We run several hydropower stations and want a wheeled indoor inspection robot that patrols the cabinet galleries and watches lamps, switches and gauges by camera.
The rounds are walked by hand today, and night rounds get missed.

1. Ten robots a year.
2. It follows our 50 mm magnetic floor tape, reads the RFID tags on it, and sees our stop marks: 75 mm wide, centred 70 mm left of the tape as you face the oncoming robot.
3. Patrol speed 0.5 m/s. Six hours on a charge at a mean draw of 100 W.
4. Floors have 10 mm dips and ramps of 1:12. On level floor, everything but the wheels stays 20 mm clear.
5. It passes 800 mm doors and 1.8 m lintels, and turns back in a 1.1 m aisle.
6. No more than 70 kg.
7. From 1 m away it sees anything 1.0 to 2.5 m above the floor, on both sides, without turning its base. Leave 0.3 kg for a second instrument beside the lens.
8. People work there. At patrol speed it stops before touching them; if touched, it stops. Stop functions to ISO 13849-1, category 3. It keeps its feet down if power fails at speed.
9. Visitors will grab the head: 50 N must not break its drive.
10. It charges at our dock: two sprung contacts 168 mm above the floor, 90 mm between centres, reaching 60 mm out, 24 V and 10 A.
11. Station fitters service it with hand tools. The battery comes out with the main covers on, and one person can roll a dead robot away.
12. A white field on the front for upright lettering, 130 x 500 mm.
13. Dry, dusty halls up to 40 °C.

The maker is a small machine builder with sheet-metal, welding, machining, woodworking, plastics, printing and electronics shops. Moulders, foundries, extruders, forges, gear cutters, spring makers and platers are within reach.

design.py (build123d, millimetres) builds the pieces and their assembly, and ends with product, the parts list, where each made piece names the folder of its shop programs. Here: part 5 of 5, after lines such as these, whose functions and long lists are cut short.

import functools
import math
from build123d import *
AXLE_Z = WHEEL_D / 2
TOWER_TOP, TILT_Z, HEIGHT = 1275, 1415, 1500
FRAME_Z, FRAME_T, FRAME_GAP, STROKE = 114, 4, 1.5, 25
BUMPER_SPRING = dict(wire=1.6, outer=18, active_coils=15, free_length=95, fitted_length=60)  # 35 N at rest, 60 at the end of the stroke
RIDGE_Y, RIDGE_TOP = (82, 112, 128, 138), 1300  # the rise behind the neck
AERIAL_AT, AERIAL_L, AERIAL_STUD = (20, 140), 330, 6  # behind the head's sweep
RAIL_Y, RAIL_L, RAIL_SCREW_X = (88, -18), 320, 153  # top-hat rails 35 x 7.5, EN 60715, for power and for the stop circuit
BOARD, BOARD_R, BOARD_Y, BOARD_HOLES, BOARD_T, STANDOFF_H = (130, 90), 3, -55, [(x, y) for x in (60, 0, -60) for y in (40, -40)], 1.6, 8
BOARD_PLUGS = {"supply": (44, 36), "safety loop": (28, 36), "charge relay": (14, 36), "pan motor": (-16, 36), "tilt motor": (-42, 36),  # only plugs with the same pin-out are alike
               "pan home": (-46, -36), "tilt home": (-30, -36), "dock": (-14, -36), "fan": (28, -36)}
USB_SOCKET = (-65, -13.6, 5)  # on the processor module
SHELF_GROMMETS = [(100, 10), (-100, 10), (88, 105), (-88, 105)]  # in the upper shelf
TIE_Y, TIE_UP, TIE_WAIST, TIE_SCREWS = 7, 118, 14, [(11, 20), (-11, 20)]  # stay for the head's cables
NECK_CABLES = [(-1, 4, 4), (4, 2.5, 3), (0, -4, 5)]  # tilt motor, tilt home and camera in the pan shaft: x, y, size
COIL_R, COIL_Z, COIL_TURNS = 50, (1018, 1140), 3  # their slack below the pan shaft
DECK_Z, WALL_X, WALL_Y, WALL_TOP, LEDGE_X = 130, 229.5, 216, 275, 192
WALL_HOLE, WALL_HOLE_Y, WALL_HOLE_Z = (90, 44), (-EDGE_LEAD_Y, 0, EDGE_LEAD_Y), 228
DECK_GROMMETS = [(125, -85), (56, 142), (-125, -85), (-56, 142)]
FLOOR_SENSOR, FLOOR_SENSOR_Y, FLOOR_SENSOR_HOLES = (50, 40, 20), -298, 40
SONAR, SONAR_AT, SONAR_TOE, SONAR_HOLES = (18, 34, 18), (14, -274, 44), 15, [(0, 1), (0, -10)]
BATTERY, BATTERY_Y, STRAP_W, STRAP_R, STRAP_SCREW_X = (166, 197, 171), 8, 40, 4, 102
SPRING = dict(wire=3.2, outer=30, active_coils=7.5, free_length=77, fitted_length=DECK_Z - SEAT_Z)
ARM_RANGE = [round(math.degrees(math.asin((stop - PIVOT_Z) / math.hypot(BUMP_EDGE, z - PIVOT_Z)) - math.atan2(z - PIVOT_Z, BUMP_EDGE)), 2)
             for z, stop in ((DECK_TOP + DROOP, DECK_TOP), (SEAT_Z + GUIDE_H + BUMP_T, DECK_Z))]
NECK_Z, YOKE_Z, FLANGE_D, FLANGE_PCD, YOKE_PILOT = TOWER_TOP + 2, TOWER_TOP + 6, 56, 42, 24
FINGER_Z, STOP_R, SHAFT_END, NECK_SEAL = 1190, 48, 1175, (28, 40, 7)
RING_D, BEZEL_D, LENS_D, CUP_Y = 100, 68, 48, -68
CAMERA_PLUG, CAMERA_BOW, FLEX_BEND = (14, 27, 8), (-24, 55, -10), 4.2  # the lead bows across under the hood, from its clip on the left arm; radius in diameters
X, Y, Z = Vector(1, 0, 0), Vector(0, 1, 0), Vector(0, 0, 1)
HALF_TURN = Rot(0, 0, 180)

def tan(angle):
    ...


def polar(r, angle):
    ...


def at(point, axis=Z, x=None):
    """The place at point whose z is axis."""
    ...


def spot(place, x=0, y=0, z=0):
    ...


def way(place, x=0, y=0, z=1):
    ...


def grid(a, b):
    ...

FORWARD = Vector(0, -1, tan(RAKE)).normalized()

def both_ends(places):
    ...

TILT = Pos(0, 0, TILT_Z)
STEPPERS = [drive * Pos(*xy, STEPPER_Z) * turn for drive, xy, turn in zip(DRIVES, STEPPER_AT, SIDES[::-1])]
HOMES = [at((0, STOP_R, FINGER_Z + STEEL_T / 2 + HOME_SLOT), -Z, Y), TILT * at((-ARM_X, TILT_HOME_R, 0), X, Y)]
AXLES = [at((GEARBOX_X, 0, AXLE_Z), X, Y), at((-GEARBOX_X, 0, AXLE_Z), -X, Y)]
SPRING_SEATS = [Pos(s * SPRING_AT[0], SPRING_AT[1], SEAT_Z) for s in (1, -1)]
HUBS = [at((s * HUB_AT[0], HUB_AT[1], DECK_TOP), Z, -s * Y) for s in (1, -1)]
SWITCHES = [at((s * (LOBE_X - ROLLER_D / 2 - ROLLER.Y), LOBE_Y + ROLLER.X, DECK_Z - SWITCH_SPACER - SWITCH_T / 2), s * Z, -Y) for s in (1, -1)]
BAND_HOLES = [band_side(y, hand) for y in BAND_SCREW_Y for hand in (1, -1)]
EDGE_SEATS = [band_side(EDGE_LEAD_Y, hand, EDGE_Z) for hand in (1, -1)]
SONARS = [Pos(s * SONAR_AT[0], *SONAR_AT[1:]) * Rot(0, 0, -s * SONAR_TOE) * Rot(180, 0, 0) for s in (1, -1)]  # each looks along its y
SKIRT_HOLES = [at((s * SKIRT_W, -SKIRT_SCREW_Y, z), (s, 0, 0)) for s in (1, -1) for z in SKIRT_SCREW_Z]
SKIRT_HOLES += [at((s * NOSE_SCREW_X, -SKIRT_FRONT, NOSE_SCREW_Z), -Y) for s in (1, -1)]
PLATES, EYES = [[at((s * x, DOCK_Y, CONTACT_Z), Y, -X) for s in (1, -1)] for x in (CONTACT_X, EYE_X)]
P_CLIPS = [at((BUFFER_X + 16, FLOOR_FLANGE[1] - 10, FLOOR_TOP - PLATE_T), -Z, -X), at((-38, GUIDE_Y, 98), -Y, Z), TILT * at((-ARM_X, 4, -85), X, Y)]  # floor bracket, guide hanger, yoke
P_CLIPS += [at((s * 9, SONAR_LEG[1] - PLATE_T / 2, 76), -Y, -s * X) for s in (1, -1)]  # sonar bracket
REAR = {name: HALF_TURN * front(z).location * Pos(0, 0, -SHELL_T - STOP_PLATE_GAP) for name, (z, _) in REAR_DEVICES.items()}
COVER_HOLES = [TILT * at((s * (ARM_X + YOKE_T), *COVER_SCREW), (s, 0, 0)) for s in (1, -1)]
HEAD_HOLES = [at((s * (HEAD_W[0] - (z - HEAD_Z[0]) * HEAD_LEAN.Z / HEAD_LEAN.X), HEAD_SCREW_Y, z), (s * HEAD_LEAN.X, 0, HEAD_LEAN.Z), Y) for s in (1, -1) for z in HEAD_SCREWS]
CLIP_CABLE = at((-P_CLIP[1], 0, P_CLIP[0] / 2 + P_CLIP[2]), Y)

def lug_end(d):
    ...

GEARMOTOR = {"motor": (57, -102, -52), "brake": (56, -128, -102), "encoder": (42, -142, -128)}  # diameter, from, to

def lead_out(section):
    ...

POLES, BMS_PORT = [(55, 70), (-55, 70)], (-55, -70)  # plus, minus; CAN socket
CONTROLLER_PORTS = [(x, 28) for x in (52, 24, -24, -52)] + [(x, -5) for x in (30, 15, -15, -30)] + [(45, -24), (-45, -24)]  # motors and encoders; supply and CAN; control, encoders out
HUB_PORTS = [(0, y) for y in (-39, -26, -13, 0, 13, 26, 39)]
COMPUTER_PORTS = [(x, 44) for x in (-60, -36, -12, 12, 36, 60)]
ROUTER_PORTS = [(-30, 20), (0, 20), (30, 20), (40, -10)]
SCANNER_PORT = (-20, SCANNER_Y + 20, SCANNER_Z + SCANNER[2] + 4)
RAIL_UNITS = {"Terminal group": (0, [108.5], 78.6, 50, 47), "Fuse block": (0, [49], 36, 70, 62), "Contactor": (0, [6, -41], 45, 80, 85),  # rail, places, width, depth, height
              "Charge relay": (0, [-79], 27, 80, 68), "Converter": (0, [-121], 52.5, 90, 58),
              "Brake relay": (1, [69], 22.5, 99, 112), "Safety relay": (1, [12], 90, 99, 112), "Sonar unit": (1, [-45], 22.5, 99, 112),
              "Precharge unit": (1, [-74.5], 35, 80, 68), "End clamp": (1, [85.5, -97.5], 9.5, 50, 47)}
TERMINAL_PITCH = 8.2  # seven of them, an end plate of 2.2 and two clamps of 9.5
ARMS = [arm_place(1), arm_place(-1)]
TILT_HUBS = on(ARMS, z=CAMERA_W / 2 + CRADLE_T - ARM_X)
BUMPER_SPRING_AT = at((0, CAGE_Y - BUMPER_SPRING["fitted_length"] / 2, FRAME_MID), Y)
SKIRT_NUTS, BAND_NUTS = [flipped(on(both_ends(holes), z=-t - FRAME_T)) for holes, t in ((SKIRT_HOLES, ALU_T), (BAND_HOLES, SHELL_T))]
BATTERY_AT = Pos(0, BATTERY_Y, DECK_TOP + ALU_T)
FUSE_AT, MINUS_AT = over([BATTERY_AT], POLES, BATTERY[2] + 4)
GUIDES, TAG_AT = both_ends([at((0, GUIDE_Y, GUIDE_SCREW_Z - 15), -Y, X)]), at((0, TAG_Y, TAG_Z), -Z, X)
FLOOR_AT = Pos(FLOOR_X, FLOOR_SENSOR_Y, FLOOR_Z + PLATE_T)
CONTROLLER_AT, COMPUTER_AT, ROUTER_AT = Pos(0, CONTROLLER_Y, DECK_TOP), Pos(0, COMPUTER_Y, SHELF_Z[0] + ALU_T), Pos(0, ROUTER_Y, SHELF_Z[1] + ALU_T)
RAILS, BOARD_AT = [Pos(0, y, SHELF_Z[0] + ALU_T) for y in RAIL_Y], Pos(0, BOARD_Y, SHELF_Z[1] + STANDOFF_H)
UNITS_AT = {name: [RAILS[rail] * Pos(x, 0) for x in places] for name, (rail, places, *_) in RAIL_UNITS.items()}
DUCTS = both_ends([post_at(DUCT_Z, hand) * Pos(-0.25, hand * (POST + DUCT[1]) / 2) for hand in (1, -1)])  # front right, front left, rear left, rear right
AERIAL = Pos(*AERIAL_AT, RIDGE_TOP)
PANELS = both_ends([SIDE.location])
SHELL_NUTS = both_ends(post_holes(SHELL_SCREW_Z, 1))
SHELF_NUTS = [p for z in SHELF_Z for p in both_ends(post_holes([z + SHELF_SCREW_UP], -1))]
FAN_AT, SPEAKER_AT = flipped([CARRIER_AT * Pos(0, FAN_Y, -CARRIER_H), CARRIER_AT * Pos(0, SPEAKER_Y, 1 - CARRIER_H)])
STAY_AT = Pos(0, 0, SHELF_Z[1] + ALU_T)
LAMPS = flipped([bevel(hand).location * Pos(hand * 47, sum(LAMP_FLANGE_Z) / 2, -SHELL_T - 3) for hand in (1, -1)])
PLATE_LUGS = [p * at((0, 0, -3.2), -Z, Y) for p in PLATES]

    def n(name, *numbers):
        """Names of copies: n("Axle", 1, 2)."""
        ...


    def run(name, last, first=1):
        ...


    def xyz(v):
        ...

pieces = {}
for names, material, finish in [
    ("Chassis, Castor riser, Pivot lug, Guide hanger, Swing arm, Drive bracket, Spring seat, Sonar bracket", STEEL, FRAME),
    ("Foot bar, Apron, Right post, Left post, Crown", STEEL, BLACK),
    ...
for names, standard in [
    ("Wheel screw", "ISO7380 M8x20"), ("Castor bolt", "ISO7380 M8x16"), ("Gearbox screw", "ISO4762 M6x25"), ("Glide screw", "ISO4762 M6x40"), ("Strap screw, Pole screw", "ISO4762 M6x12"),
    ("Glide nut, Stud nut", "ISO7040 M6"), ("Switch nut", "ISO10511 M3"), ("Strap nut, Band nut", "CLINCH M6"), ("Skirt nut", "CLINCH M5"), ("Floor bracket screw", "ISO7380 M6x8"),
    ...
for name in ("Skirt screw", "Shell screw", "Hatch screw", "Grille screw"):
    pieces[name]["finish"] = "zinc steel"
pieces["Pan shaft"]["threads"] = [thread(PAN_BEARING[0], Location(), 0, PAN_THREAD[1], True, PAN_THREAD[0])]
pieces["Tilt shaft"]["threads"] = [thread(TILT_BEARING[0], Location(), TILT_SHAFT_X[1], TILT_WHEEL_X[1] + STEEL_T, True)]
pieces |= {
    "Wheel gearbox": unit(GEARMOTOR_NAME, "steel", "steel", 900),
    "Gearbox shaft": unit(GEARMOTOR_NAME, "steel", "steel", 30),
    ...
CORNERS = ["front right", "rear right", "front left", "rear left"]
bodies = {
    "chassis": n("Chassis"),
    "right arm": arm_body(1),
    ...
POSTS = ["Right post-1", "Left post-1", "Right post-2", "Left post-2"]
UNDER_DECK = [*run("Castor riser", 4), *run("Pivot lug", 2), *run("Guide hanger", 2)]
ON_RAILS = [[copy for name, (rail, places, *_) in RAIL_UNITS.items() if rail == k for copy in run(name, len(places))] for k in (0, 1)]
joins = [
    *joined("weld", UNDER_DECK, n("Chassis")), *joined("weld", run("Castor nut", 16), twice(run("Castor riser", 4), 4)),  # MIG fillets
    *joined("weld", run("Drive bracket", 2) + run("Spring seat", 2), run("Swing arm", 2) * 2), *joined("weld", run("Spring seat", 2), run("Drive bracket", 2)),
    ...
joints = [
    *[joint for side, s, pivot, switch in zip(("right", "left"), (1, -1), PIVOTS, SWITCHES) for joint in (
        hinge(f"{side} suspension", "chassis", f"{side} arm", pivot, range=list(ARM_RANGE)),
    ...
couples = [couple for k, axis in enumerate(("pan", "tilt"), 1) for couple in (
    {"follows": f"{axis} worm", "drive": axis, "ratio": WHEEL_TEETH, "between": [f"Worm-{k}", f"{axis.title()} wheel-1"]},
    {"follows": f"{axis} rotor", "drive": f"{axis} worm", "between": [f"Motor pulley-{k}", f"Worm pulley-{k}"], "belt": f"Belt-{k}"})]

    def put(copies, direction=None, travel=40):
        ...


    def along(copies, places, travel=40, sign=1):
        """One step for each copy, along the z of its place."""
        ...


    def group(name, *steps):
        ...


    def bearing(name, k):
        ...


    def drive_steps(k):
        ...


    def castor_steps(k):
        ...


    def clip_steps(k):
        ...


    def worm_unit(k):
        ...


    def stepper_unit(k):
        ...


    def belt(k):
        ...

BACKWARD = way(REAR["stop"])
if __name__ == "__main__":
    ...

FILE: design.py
    base_steps = [
        *[group(f"riser {k}", put(f"Castor riser-{k}"), put(run("Castor nut", 4 * k, 4 * k - 3), Z, 15)) for k in range(1, 5)],
        group("bumper frame", put("Bumper frame-1"), *along(run("Skirt nut", 12) + run("Band nut", 8), SKIRT_NUTS + BAND_NUTS, 10),
              *[put([f"Buffer stud-{k}", f"Long buffer-{k}", f"Buffer nut-{k}"], -Z, 20) for k in (1, 2, 3)], put(run("Floor bracket screw", 3), Z, 15)),
        *[group(f"contact {k}", put(f"Charging plate-{k}"), put(f"Contact screw-{k + 4}", Y, 20), put(f"Contact nut-{k + 4}", -Y, 15)) for k in (1, 2)],
        group("dock", put("Dock carrier-1"), put("@contact 1", Y, 15), put("@contact 2", Y, 15), put(run("Contact screw", 4), Y, 20), put(run("Contact nut", 4), -Y, 15),
              put(run("Contact lug", 2), -Y, 15), put(n("Contact nut", 7, 8), -Y, 15)),
        group("floor sensor", put("Floor bracket-1"), put("Floor sensor-1", Z), put(run("Floor sensor screw", 2), Z), *clip_steps(1)),
        group("sonar", put("Sonar bracket-1"), *along(run("Sonar head", 2), SONARS), put(run("Sonar screw", 4), -Z), *clip_steps(4), *clip_steps(5)),
        put("Chassis-1"), *[put(f"@riser {k}", -Z) for k in range(1, 5)], put(UNDER_DECK[4:], -Z), put(run("Deck nut", 12) + run("Strap nut", 2), -Z, 30), put(run("Deck grommet", 4), Z, 15),
        put(run("Glide screw", 6), Z, 45), put(run("Glide", 4) + n("Spring cage"), -Z), put("@bumper frame", -Z, 170), put("Bumper spring-1", -Z, 25), put(run("Glide", 8, 5) + n("Spring cage", 2), -Z),
        put(run("Glide washer", 6), -Z, 15), put(run("Glide nut", 6), -Z, 15), put(run("Switch screw", 4), Z), put(run("Switch spacer", 4), -Z, 30),
        *[put([f"Bumper switch-{k}", f"Switch lever-{k}"], -Z, 30) for k in (1, 2)], put(run("Switch nut", 4), -Z, 15),
        *along(run("Guide sensor", 2), GUIDES), put(n("Guide screw", 1, 2), -Y), put(n("Guide screw", 3, 4), Y), *clip_steps(2), *drive_steps(1), *drive_steps(2),
        put("Tag reader-1", -Z), put(run("Tag screw", 2), -Z), *[step for k in range(1, 5) for step in castor_steps(k)],
        put("@sonar", -Z, 140), put(run("Sonar bracket screw", 2), Z, 100), put("Scanner-1", -Y), put(run("Scanner screw", 4), Y, 15), put("@dock", Z),
        put([*n("Wheel controller"), *run("Sensor hub", 2), *n("Battery tray")], Z, 150), put(run("Deck screw", 12), Z, 150), put(run("Obstacle sensor", 2), Y, 50), put(run("Obstacle sensor nut", 2), -Y, 45),
        put("Battery-1", Z, 180), group("strap", put("Battery strap-1"), put("Battery pad-1", -Z, 20)), put("@strap", Z, 190), put(run("Strap screw", 2), Z, 20),
        put(["Main fuse-1", "Pole lug-1"], Z), put(run("Pole screw", 2), Z, 20),
        put("Skirt-1", -Y, 350), put("Skirt-2", Y, 350), *along(run("Skirt screw", 12), both_ends(SKIRT_HOLES), 15), put("@floor sensor", -Z, 60), put(run("Stud nut", 3), -Z, 20),
    ]
    frame_steps = [
        group("lower shelf", put("Lower shelf-1"), put(run("Clinch nut", 8), -Z, 10), put(n("Computer") + run("Rail", 2), Z), put(run("Unit screw", 8), Z, 15),
              put(sum(ON_RAILS, []), Z, 20)),
        group("upper shelf", put("Upper shelf-1"), put(run("Clinch nut", 14, 9) + run("Standoff", 6), -Z, 15), put(run("Shelf grommet", 4), Z, 15), put(["Router-1", "Control board-1", "Cable stay-1"], Z),
              put(run("Unit screw", 12, 9) + run("Board screw", 6), Z, 15)),
        group("controls", put("Stop plate-1"), put(["Stop button-1", "Reset button-1", "Brake button-1", "Isolator-1", "Charge socket-1"], BACKWARD, 60),
              put(run("Panel nut", 4) + n("Socket nut"), -BACKWARD, 55)),
        group("frame", put("Crown-1"), put(POSTS, -Z), put(run("Foot bar", 2), -Z), put("Apron-1", -Y, 170), put("Apron-2", Y, 170), *along(run("Post nut", 24), SHELL_NUTS + SHELF_NUTS, 20),
              put("@upper shelf", -Z, 650), *along(run("Shelf screw", 8, 5), SHELF_NUTS[4:], 20), put("@controls", Y, 80), {"put": n("Unit screw", 13, 14), "path": [[0, 0, 40], [0, -260, 0]]}, put(n("Unit screw", 15, 16), -Z, 15),
              put("@lower shelf", -Z, 420), *along(run("Shelf screw", 4), SHELF_NUTS[:4], 20), *[put(copy, way(place, 1, 0, 0), 30) for copy, place in zip(run("Duct", 4), DUCTS)]),
        put("@frame", Z, 100), put(run("Foot bolt", 6), Z, 25), put(run("Foot nut", 6), -Z, 15),
    ]
    head_steps = [
        group("lens ring", put("Lens ring-1"), put(run("Head insert", 4), Y, 10), put("Lens bezel-1", Y, 25), put("Window-1", Y, 10), put("Window gasket-1", Y, 10)),
        group("camera", put("Head front-1"), *along(run("Head insert", 8, 5), HEAD_HOLES, 10), put("@lens ring", -Y, 25), put(run("Cradle side", 2), Y, 60), put(run("Lens screw", 4), Y, 15),
              put("Camera-1", Y, 110), *along(["Tilt hub-1", "Floating hub-1"], TILT_HUBS, 15), put(n("Camera screw", 1, 2), X, 15), put(n("Camera screw", 3, 4), -X, 15)),
        stepper_unit(2), worm_unit(2),
        group("head", put("Yoke base-1"), put(run("Arm dowel", 2), Z, 20), put("Left yoke arm-1", Z), put(bearing("Tilt", 2), X, 15),
              put([*run("Tilt stop", 2), *n("Home sensor", 2)], X, 25), put(run("Tilt sensor screw", 2), X, 15), *clip_steps(3), put("Right yoke arm-1", Z), put(bearing("Tilt", 1), -X, 15),
              put(run("Keeper washer", 2), -X, 15), put(run("Keeper screw", 2), -X, 15),
              put(run("Arm screw", 4), -Z, 20), put("Neck-1", -Z, 100), put(run("Neck screw", 4), -Z, 20), put("Pan shaft-1", -Z, 20), put(run("Flange screw", 4), -Z, 20), put("Cable bush-1", Z, 20),
              put("@camera", -Y, 90), *along(["Tilt shaft-1", "Tilt pin-1"], ARMS, 25), put(run("Tilt set screw", 2), Z, 15),
              *[put(copy, X, 30) for copy in ("Tilt wheel-1", "Clutch washer-1", *run("Tilt disc spring", 2), "Tilt nut-1")],
              put("@stepper unit 2", Y, 70), put("@worm unit 2", Y, 30), put(n("Holder dowel", 3, 4), X, 15), put(n("Holder screw", 3, 4), X, 15), belt(2), put(n("Bracket screw", 3, 4), X, 15),
              put("Neck cover-1", Y, 80), *along(run("Cover screw", 2), COVER_HOLES, 15), put("Head rear-1", Y, 140), *along(run("Head screw", 4), HEAD_HOLES, 10)),
        stepper_unit(1), worm_unit(1),
        group("column", put("Top plate-1"), put("Pan housing-1", Z), put(run("Housing screw", 4), Z, 15), put(bearing("Pan", 2), Z, 20), put("Pan spacer-1", -Z), put(bearing("Pan", 1), -Z, 15),
              put("Neck seal-1", Z, 15), put(["@stepper unit 1"], -Z), put("Stop post-1", -Z), put(n("Bracket screw", 1, 2) + n("Stop post screw"), Z, 20), put("Top cap-1", Z, 50),
              put("@head", Z, 110), put("Pan wheel-1", -Z, 65), put("Pan finger-1", -Z, 25), put("Pan disc spring-1", -Z, 20), put("Pan nut-1", -Z, 20),
              put("@worm unit 1", Y, 30), put(n("Holder dowel", 1, 2), -Z, 15), put(n("Holder screw", 1, 2), -Z, 15), belt(1), put(run("Cap plug", 2), Z, 15),
              put("Sensor post-1", Y, 20), put("Home sensor-1", Y, 20), put(run("Pan sensor screw", 2), -Z, 45), put("Aerial-1", Z, 20), put("Aerial nut-1", -Z)),
        put("@column", Z, 80), put(run("Cap sleeve", 4), Z, 50), put(run("Cap screw", 4), Z, 50), {"put": n("Cable tie"), "in_place": "tied"},
    ]
    cover_steps = [
        *[step for k, panel in enumerate(PANELS, 1) for step in (
            group(f"side {k}", put(f"Side panel-{k}"), put(run("Hatch nut", 8 * k, 8 * k - 7), -way(panel), 20)), put(f"@side {k}", way(panel)),
            put([f"Lower hatch-{k}", f"Upper hatch-{k}"], way(panel), 20), put(run("Hatch screw", 8 * k, 8 * k - 7), way(panel), 20))],
        *along(run("Shell pad", 16), SHELL_NUTS, 10),
        group("fan", put("Fan carrier-1"), put(run("Carrier insert", 4), FORWARD, 15), put(run("Carrier insert", 8, 5) + n("Speaker"), -FORWARD, 15),
              put("Fan-1", -FORWARD), put(run("Fan screw", 4), -FORWARD)),
        group("front shell", put("Front shell-1"), put("@fan", -FORWARD, 100), put(["Sign panel-1", "Fan filter-1"], FORWARD, 20), put("Grille-1", FORWARD, 20), put(run("Grille screw", 4), FORWARD, 20)),
        put("@front shell", FORWARD, 120), put("Rear shell-1", BACKWARD, 120), *along(run("Shell screw", 16), SHELL_NUTS, 25),
        group("front band", put("Front band-1"), *along(["Right lamp lens-1", "Left lamp lens-1"], LAMPS, 15), *along(run("Lamp module", 2), LAMPS, 15),
              put("Band lip-1", Z, 15), *along(n("Safety edge", 1, 2), EDGE_SEATS, 15)),
        group("rear band", put("Rear band-1"), put("Band lip-2", Z, 15), *along(n("Safety edge", 3, 4), both_ends(EDGE_SEATS)[2:], 15)),
        put("@front band", -Y, 350), put("@rear band", Y, 350), *along(run("Band washer", 8), both_ends(BAND_HOLES), 15), *along(run("Band screw", 8), both_ends(BAND_HOLES), 15),
    ]

    # ---- Wiring
    def wire(d, colour, *corners, bend=3.3):
        """A cable in straight runs, with bends of so many diameters. A corner is a point of the chassis, or (body, point)."""
        owners, points = zip(*[(c[0], Vector(c[1])) if isinstance(c, tuple) and isinstance(c[0], str) else ("chassis", Vector(c)) for c in corners])
        ways = [(b - a).normalized() for a, b in zip(points, points[1:])]
        through = [(owners[0], points[0], ways[0])]
        for body, corner, a, b in zip(owners[1:], points[1:], ways, ways[1:]):
            back = bend * d * tan(math.degrees(math.acos(min(a.dot(b), 1))) / 2)
            through += [(body, corner - a * back, a), (body, corner + b * back, b)] if back > 1 else [(body, corner, b)]
        return {"d": d, "finish": f"{colour} rubber", "through": [[body, xyz(p), xyz(v)] for body, p, v in through + [(owners[-1], points[-1], ways[-1])]]}

    def level(point, z):
        return Vector(*tuple(point)[:2], z)

    def rise(point, z):
        """Out of a port that looks up."""
        return [point, level(point, z)]

    def drop(point, z):
        return rise(point, z)[::-1]

    def seat(centre, k, *heights):
        """Through a grommet, at the k-th of six places round its middle."""
        return [Vector(centre) + Vector(*polar(8.5, 60 * k), z) for z in heights]

    def leaving(place, z, length, x=0, y=0):
        """Out of a part's face at z, along its axis."""
        return [spot(place, x, y, z), spot(place, x, y, z + length)]

    def terminal(name, x, side, copy=1):
        """On the front (-1) or rear (1) shoulder of a unit on a rail."""
        deep, high = RAIL_UNITS[name][3:]
        return spot(UNITS_AT[name][copy - 1], x, side * 3 * deep / 8, 0.65 * high)

    def safety(k, side):
        """The safety relay's plugs, -5 to 5."""
        return terminal("Safety relay", 8 * k, side)

    def link(d, colour, a, b, z):
        return wire(d, colour, *rise(a, z), *drop(b, z))

    def plug(name):
        return spot(BOARD_AT, *BOARD_PLUGS[name], BOARD_T)

    def block_of(k, side):
        """The terminal group: 3 is the battery's plus, 2 the charge fuse, bridged to it at the rear and fed at the front; 1 to -1 are minus; -2 and -3 are plus after the isolator."""
        return terminal("Terminal group", k * TERMINAL_PITCH, side)

    def ducted(duct, k, z):
        """From below, up the k-th place of a duct (four corners, three between), and on to the height z."""
        place = duct * Pos(*(grid(8, 12) + [(5.5, 0), (0, 0), (-5.5, 0)])[k])
        return [spot(place, z=-24), spot(place, z=(z - spot(place).Z) / way(place).Z)]

    def up_to(end, duct, k, z):
        return [*ducted(duct, k, z), *drop(end, z)]

    def of(body, points):
        return [(body, p) for p in points]

    def clipped(k, before, after):
        return [spot(P_CLIPS[k] * CLIP_CABLE, z=z) for z in (before, after)]

    def flexing(cable, *corners):
        """Its last stretch moves with a joint, and has wider bends."""
        body, point, _ = cable["through"][-1]
        return cable | {"through": cable["through"] + wire(cable["d"], "", (body, point), *corners, bend=FLEX_BEND)["through"][1:]}

    def through_neck(k, z, above=21):
        """Past the tie, round a loose coil that winds up and unwinds with the pan, and up the shaft to the bush."""
        (x, y, _), steps = NECK_CABLES[k], 6 * COIL_TURNS
        low, high = [h + 5.5 * k for h in COIL_Z]
        turns = [Vector(x, y) + Vector(*polar(COIL_R, 60 * i), low + (high - low) * i / steps) for i in range(steps + 1)]
        return [(x, y, z), spot(STAY_AT, x, y, TIE_UP), (x, y, low), *turns, (x, y, high), *of("neck", [(x, y, SHAFT_END), (x, y, YOKE_Z + above)])]

    controller = [spot(CONTROLLER_AT, *p, 29) for p in CONTROLLER_PORTS]
    right_hub, left_hub = [[spot(hub, *p, 24) for p in HUB_PORTS] for hub in HUBS]
    computer, router = [spot(COMPUTER_AT, *p, 52) for p in COMPUTER_PORTS], [spot(ROUTER_AT, *p, 30) for p in ROUTER_PORTS]
    (HIGH_RIGHT, HIGH_LEFT, BACK_RIGHT, BACK_LEFT), (FRONT_RIGHT, FRONT_LEFT, REAR_LEFT, REAR_RIGHT) = SHELF_GROMMETS, DUCTS

    def edge_wiring(place, duct, end, z):
        """Through the band and the chassis wall. The bow behind the wall lets the bumper slide; its plug is reached through the lower hatch."""
        s, y = math.copysign(1, spot(place).X), spot(place).Y
        return wire(3, "yellow", *of("bumper", [*leaving(place, 0, -11), level(spot(place, z=-11), WALL_HOLE_Z), (s * (WALL_X - 22), y, WALL_HOLE_Z)]),
                    (s * 170, y / 2, WALL_HOLE_Z + 12), (s * 170, y / 2, WALL_TOP + 20), *up_to(end, duct, 6, z))

    def side_wiring(k, s):
        """Gear motor, sensors, lamp, bumper switch and safety edges of the right (0, 1) or left (1, -1) side."""
        front_hole, rear_hole, hub, arm = DECK_GROMMETS[2 * k], DECK_GROMMETS[2 * k + 1], (right_hub, left_hub)[k], ("right arm", "left arm")[k]
        motor, brake, encoder = [AXLES[k] * lead_out(section) for section in GEARMOTOR]
        ports, turn = controller[:2] if s > 0 else controller[3:1:-1], (lambda place: place if s > 0 else 3 - place)
        front_duct, rear_duct = (FRONT_RIGHT, FRONT_LEFT)[k], (REAR_RIGHT, REAR_LEFT)[k]
        sonar_lead = clipped(3 + k, 41 * s, -32 * s)
        return [
            wire(7, "orange", *of(arm, leaving(motor, 0, 28)), *seat(front_hole, turn(2), AXLE_Z, 226), *drop(ports[0], 226)),
            wire(4, "grey", *of(arm, leaving(brake, 0, 38)), *seat(front_hole, turn(3), 92, 290), *up_to(terminal("Brake relay", 7 - 7 * k, -1), front_duct, 4, 688 + 50 * k)),
            wire(5, "green", *of(arm, leaving(encoder, 0, 62)), *seat(front_hole, turn(4), 66, 190), *drop(ports[1], 190)),
            wire(4, "black", *leaving(EYES[k], -40, -24), (s * 150, 120, 200), *drop(hub[4], 200)),
            wire(4, "grey", *of("bumper", leaving(LAMPS[k], 6, 30)), (s * 95, -235, 245), *drop(hub[6], 235)),  # with slack to draw the band off and unplug it
            wire(3, "yellow", spot(SWITCHES[k], 22, -1.5), *seat(rear_hole, turn(2), spot(SWITCHES[k]).Z, 240), *up_to(safety(4 * s, 1), rear_duct, 3, 704)),
            wire(5, "yellow", *leaving(SONARS[k] * at((0, -SONAR[1] / 2, SONAR[2] / 2), -Y), 0, 14), *sonar_lead, sonar_lead[1] + Y * 68, (s * 125, -125, sonar_lead[1].Z),
                 *rise(level(front_hole, sonar_lead[1].Z), 305), *up_to(terminal("Sonar unit", 7 - 8 * k, -1), front_duct, 5, 752 - 60 * k)),
            edge_wiring(EDGE_SEATS[k], front_duct, safety(5 * s, -1), 702),
            edge_wiring(HALF_TURN * EDGE_SEATS[1 - k], rear_duct, safety(5 * s, 1), 696),
        ]

    # Rails:
    #   24 V battery, 30 A: LiFePO4 pack with its BMS, main fuse on the plus pole, terminal group, isolator, fuse block. 6 mm2.
    #   24 V drives, 15 A: fuse 1, two contactors in series, wheel controller (2 x 10 A; each motor takes 3.5 A, 7 A at its peak). 2.5 mm2.
    #     The first contactor closes without current; the precharge unit bridges the second through 22 ohm (1.3 A) for 0.5 s before that closes.
    #   12 V, 5 A: fuse 2, converter; computer 2.1 A, router 0.4 A, and the camera 0.35 A on the spare pairs of its network cable.
    #   24 V head, 3 A: fuse 3, control board; its regulator gives 5 V, 1 A to the processor and the home sensors.
    #   24 V control, 3 A (2 A are drawn): fuse 4; safety relay with scanner, sonar unit and coils; brake relay; on the CAN cable the hubs and the wheel controller's logic.
    #   Charging, 15 A (chargers give 10 A): the hand socket, or the plus plate through the charge relay; both to the fuse terminal's front clamp; the battery's side of the isolator. 2.5 mm2.
    #   Grey, yellow, blue and violet cables have two cores or more; they are drawn to one terminal
    # Drivers and inputs:
    #   Wheel motors and encoders: the wheel controller's two channels. Both encoders are looped through to the safety relay's speed monitor.
    #   Wheel brakes: the brake relay alone, through two contacts in series. They close without power, whatever the wheel controller does.
    #   Brake button: safety relay. While it is held, the contactors stay open and the brake relay closes, and the robot can be pushed.
    #   Hand socket: the charger's plug bridges its other two poles, and the safety relay keeps the drives off.
    #   Pan and tilt steppers: two A4988 on the control board, 1 A a phase. Their home sensors: its inputs. Fan and charge relay: its MOSFETs.
    #   Control board: the computer, by USB. It closes the charge relay only after it has read the dock's voltage on the plates.
    #   Speaker: the computer's audio output. Camera: the router, and through it the computer. Aerial: the router.
    #   Front guide sensor, tag reader, right obstacle sensor and lamp: right hub. Rear guide sensor, floor sensor, BMS, left obstacle sensor and lamp: left hub.
    #   Stop button, reset button, bumper switches, safety edges, scanner, and the sonar heads through their unit: safety relay.
    # Stop circuit, category 3. Each contactor and relay has its own output, and its feedback contact is read before every start:
    #   Warning fields, 1.5 m: the safety relay sets the wheel controller's speed limit, and tells the computer.
    #   Protective fields (scanner 0.5 m, sonar 0.8 m): a quick stop at 1 m/s2, 0.25 m from top speed; then brakes and contactors drop.
    #     They drop at once if the speed leaves that ramp. Two seconds after the field is clear the patrol goes on by itself; the head keeps its supply.
    #   Stop button: the same ramp; it latches until reset, and opens the steppers' supply too (safety loop).
    #   Bumper and safety edges: brakes and contactors drop at once, and latch likewise.
    #   The safety relay switches the fields by the encoders: full ones to 0.6 m/s (the patrol runs at 0.5); at a creep of 0.15 m/s the scanner's
    #     shrinks to 0.1 m round nose and corners and the bumper stands in for the sonar. Bends, docking and backing away are allowed only at a creep,
    #     and turns at 15 degrees a second, from which a flank stops in 6 of the 7 mm that its edge gives.
    cables = [
        wire(6, "red", *rise(spot(FUSE_AT, 0, 26, 30), 366), *up_to(block_of(3, 1), REAR_RIGHT, 2, 640)),
        wire(6, "black", *leaving(MINUS_AT * lug_end(6), 0, 36), (0, 160, 325), *up_to(block_of(1, 1), REAR_RIGHT, 1, 656)),
        wire(6, "red", *rise(block_of(3, -1), 690), *seat(BACK_RIGHT, 5, 800, 930), *leaving(REAR["isolator"], -48, -26, -6)[::-1]),
        wire(6, "red", *leaving(REAR["isolator"], -48, -26, 6), *seat(BACK_RIGHT, 3, 915, 780), *drop(block_of(-2, 1), 700)),
        link(5, "red", block_of(-3, 1), terminal("Fuse block", 0, 1), 638),
        wire(5, "black", *rise(block_of(-1, 1), 652), (76, RAIL_Y[0] - 20, 652), *drop(terminal("Fuse block", -7, 1), 652)),
        link(4, "red", terminal("Fuse block", -14, -1), terminal("Contactor", 0, -1), 648),
        link(4, "red", terminal("Contactor", -8, 1), terminal("Contactor", 8, 1, 2), 646),
        link(3, "red", terminal("Contactor", -12, 1, 2), terminal("Precharge unit", -4, 1), 678),
        link(3, "red", terminal("Precharge unit", 10, 1), terminal("Contactor", -12, -1, 2), 644),
        wire(5, "red", *rise(controller[4], 262), *up_to(terminal("Contactor", 0, -1, 2), FRONT_RIGHT, 0, 718)),
        wire(5, "black", *rise(controller[5], 280), *up_to(block_of(1, -1), FRONT_RIGHT, 2, 630)),
        link(5, "grey", terminal("Fuse block", 4, -1), terminal("Converter", 12, -1), 712),
        link(4, "grey", terminal("Converter", 0, -1), computer[0], 664),
        wire(4, "grey", *rise(terminal("Converter", -14, -1), 720), *seat(HIGH_LEFT, 2, 790, 935), *drop(router[0], 935)),
        wire(4, "grey", *rise(terminal("Fuse block", 13, -1), 740), *seat(HIGH_RIGHT, 2, 800, 915), *drop(plug("supply"), 915)),
        link(4, "grey", terminal("Fuse block", -5, -1), safety(3, 1), 668),
        link(4, "grey", terminal("Fuse block", -14, 1), terminal("Brake relay", 4, 1), 680),
        wire(5, "violet", *rise(left_hub[5], 250), *up_to(terminal("Fuse block", -5, -1) - Y * 6, FRONT_LEFT, 1, 726)),
        link(3, "blue", safety(0, 1), terminal("Contactor", -12, -1), 662),
        link(3, "blue", safety(-1, 1), terminal("Contactor", 14, -1, 2), 662),
        link(3, "blue", safety(-3, 1), terminal("Precharge unit", -12, 1), 668),
        link(3, "blue", safety(4, -1), terminal("Brake relay", -4, -1) - Y * 7, 662),
        link(4, "yellow", safety(-2, -1), terminal("Sonar unit", 0, -1) - Y * 8, 670),
        link(4, "violet", safety(1, -1), computer[4], 664),
        wire(5, "blue", *rise(controller[8], 240), *up_to(safety(3, -1), FRONT_RIGHT, 1, 710)),  # quick stop, speed limit, and the request to free the brakes
        wire(6, "green", *rise(controller[9], 275), *up_to(safety(-3, -1), FRONT_LEFT, 0, 718)),
        wire(4, "blue", *rise(safety(2, -1), 770), *seat(HIGH_RIGHT, 3, 820, 928), *drop(plug("safety loop"), 928)),
        wire(6, "yellow", *rise(SCANNER_PORT, 250), (-100, -190, 262), *up_to(safety(-4, -1), FRONT_LEFT, 2, 710)),  # OSSDs, warning outputs and field switching
        wire(5, "yellow", *leaving(REAR["stop"], -47, -22), *seat(BACK_LEFT, 2, 1040, 800), *drop(safety(-2, 1), 745)),
        wire(4, "yellow", *leaving(REAR["reset"], -40, -22), *seat(BACK_LEFT, 1, 1010, 815), *drop(safety(1, 1), 758)),
        wire(4, "grey", *leaving(REAR["brake"], -40, -20, 5), *seat(BACK_LEFT, 0, 980, 835), *drop(safety(2, 1), 772)),
        wire(3, "grey", *leaving(REAR["socket"], -16, -70, 4), *leaving(REAR["brake"], -40, -44, 0, -6)[::-1]),  # it goes on in the brake button's cable
        wire(4, "red", *leaving(REAR["socket"], -16, -30, -4, -3), *seat(BACK_RIGHT, 0, 910, 790), *drop(block_of(2, -1) + Y * 4, 680)),
        wire(4, "black", *leaving(REAR["socket"], -16, -40, -4, 3), *seat(BACK_RIGHT, 2, 900, 790), *drop(block_of(0, -1), 720)),
        wire(4, "red", *leaving(PLATE_LUGS[1] * lug_end(4), 0, 40), (-110, 190, 250), *up_to(terminal("Charge relay", -6, 1), REAR_LEFT, 2, 660)),
        wire(4, "black", *leaving(PLATE_LUGS[0] * lug_end(4), 0, 40), (110, 190, 250), *up_to(block_of(0, 1), REAR_RIGHT, 0, 672)),
        link(4, "red", terminal("Charge relay", 6, -1), block_of(2, -1), 742),
        wire(3, "blue", *rise(terminal("Charge relay", -6, -1), 770), *seat(HIGH_RIGHT, 4, 835, 942), *drop(plug("charge relay"), 942)),
        wire(3, "grey", *rise(terminal("Charge relay", 2, 1), 720), *seat(HIGH_LEFT, 5, 810, 925), *drop(plug("dock"), 925)),
        wire(5, "violet", *rise(right_hub[1], 250), *up_to(computer[5], FRONT_RIGHT, 3, 652)),
        link(5, "violet", right_hub[0], controller[6], 250),
        link(5, "violet", controller[7], left_hub[0], 250),
        link(4, "violet", spot(BATTERY_AT, *BMS_PORT, BATTERY[2] + 4), left_hub[1], 335),
        *side_wiring(0, 1),
        *side_wiring(1, -1),
        wire(4, "black", *leaving(GUIDES[0] * at((82.5, 0, 12), X), 0, 20), *seat(DECK_GROMMETS[0], 5, 47, 212), *drop(right_hub[3], 212)),
        wire(4, "black", *leaving(GUIDES[1] * at((82.5, 0, 12), X), 0, 16), (-98.5, 130, 90), *seat(DECK_GROMMETS[3], 4, 90, 186), (-130, 110, 186), *drop(left_hub[3], 186)),
        wire(4, "black", *leaving(TAG_AT * at((43, 0, 8), X), 0, 30), *seat(DECK_GROMMETS[0], 1, 34, 240), *drop(right_hub[2], 240)),
        wire(5, "black", *of("bumper", [*leaving(FLOOR_AT * at((19, FLOOR_SENSOR[1] / 2, 9), Y), 0, 46), *clipped(0, -28, 34)]), (50, -165, 86), *clipped(1, -88, 50),  # the bow lets the bumper slide
             *seat(DECK_GROMMETS[2], 4, 88, 212), *drop(left_hub[2], 212)),
        wire(5, "blue", *rise(computer[1], 740), *seat(HIGH_LEFT, 0, 815, 955), *drop(router[1], 955)),
        wire(4, "grey", *rise(computer[3], 770), *seat(HIGH_LEFT, 3, 830, 915), (-110, -40, 915), *leaving(BOARD_AT * at(USB_SOCKET, -X), 0, 40)[::-1]),
        wire(3, "black", *leaving(AERIAL, -10, -42), (72, 130, 1244), (72, 80, 1100), *drop(router[3], 940)),
        wire(3, "black", *leaving(FAN_AT * at((30, 0, 15), X), 0, 18), (70, -165, 895), (28, -125, 895), (28, -125, 940), *drop(plug("fan"), 940)),  # fan and speaker have slack for the shell
        wire(3, "black", *leaving(SPEAKER_AT, 18, 25), (-60, -165, 900), (-95, -60, 975), *seat(HIGH_LEFT, 4, 975, 800), *drop(computer[2], 730)),
        wire(4, "black", *rise(plug("pan motor"), 930), *leaving(STEPPERS[0] * at((-26, 0, -29), -X), 0, 200)[::-1]),
        wire(3, "black", *rise(plug("pan home"), 940), (-85, -50, 1000), (-75, 60, 1168), *leaving(HOMES[0], 20, 16, 10)[::-1]),
        wire(4, "black", *rise(plug("tilt motor"), 925), *through_neck(0, 925), *of("neck", [(-34, 12, YOKE_Z + 21), *leaving(STEPPERS[1] * at((-26, 0, -29), -X), 0, 19.5)[::-1]])),
        wire(3, "black", *rise(plug("tilt home"), 914), *through_neck(1, 914, 30),
             *of("neck", [(-24, 27, YOKE_Z + 30), (-30, 27, TILT_Z - 52), *leaving(HOMES[1] * at((10, -3.5, 8), -Y), 0, 20)[::-1]])),
        flexing(wire(5, "blue", *rise(router[2], 960), (40, -4, 960), *through_neck(2, 960), *of("neck", clipped(2, -28, 5))),  # the bow under the hood is its slack for the tilt
                *of("neck", [spot(P_CLIPS[2] * CLIP_CABLE, z=36), spot(TILT, *CAMERA_BOW)]), *of("head", leaving(TILT * at(CAMERA_PLUG, Y), 0, CAMERA_BOW[1] - CAMERA_PLUG[1])[::-1])),
    ]

    product = {
        "name": "Indoor patrol inspection robot",
        "yearly": 10,
        "pieces": pieces,
        "bodies": bodies,
        "joins": joins,
        "joints": joints,
        "couples": couples,
        "stops": [*[{"joint": f"{side} suspension", "at": angle, "between": [f"Bump stop-{copy}", "Chassis-1"]} for k, side in enumerate(("right", "left"), 1) for angle, copy in zip(ARM_RANGE, (k + 2, k))],
                  *[{"joint": "bumper", "at": s * STROKE, "between": ["Bumper frame-1", "Glide-1"]} for s in (1, -1)]],
        "followers": [{"joint": f"{side} lever", "between": [f"Switch lever-{k}", "Bumper frame-1"], "toward": 1} for k, side in enumerate(("right", "left"), 1)],
        "springs": [*[{"copy": f"Wheel spring-{k}", "from": [f"{side} arm", xyz(spot(place))], "to": ["chassis", xyz(spot(place, z=SPRING["fitted_length"]))]}
                      for k, side, place in zip((1, 2), ("right", "left"), SPRING_SEATS)],
                    {"copy": "Bumper spring-1", "from": ["bumper", xyz(spot(BUMPER_SPRING_AT))], "to": ["chassis", xyz(spot(BUMPER_SPRING_AT, z=BUMPER_SPRING["fitted_length"]))], "window": True}],
        "rolls": {"along": [0, -1, 0], "wheels": [["right wheel", "Tyre-1"], ["left wheel", "Tyre-2"], *[[f"{corner} castor", f"Castor wheel-{k}"] for k, corner in enumerate(CORNERS, 1)]]},
        "drives": [
            *[{"joint": side, "by": [f"Wheel gearbox-{k}", f"Gearbox shaft-{k}"], "rated": 5, "peak": 10, "speed": 450, "brake": True} for k, side in enumerate(("right wheel", "left wheel"), 1)],
            {"joint": "pan", "by": ["Stepper-1", "Stepper shaft-1"], "rated": 1, "peak": 3, "speed": 60},  # the peaks are those at which the clutches slip
            {"joint": "tilt", "by": ["Stepper-2", "Stepper shaft-2"], "rated": 0.6, "peak": 2, "speed": 40},
        ],
        "tools": [{"on": "Camera-1", "at": [0, CUP_Y, TILT_Z], "payload_kg": 0.3}],
        "cables": cables,
        "order": base_steps + frame_steps + head_steps + cover_steps,
        "show": [
            {"move": {"roll": 700}, "seconds": 1.8},
            {"move": {"pan": -90, "tilt": 45}, "seconds": 1.5},
            {"move": {"tilt": -25}, "seconds": 1.5},
            {"move": {"pan": 90, "tilt": 10}, "seconds": 2.5},
            {"move": {"pan": 0, "tilt": 0, "roll": 1200}, "seconds": 1.5},
        ],
        "spec": {"size": [None, None, RIDGE_TOP + AERIAL_L], "grams": 55000, "volts": 24, "watts": 100, "run_hours": 6},
    }
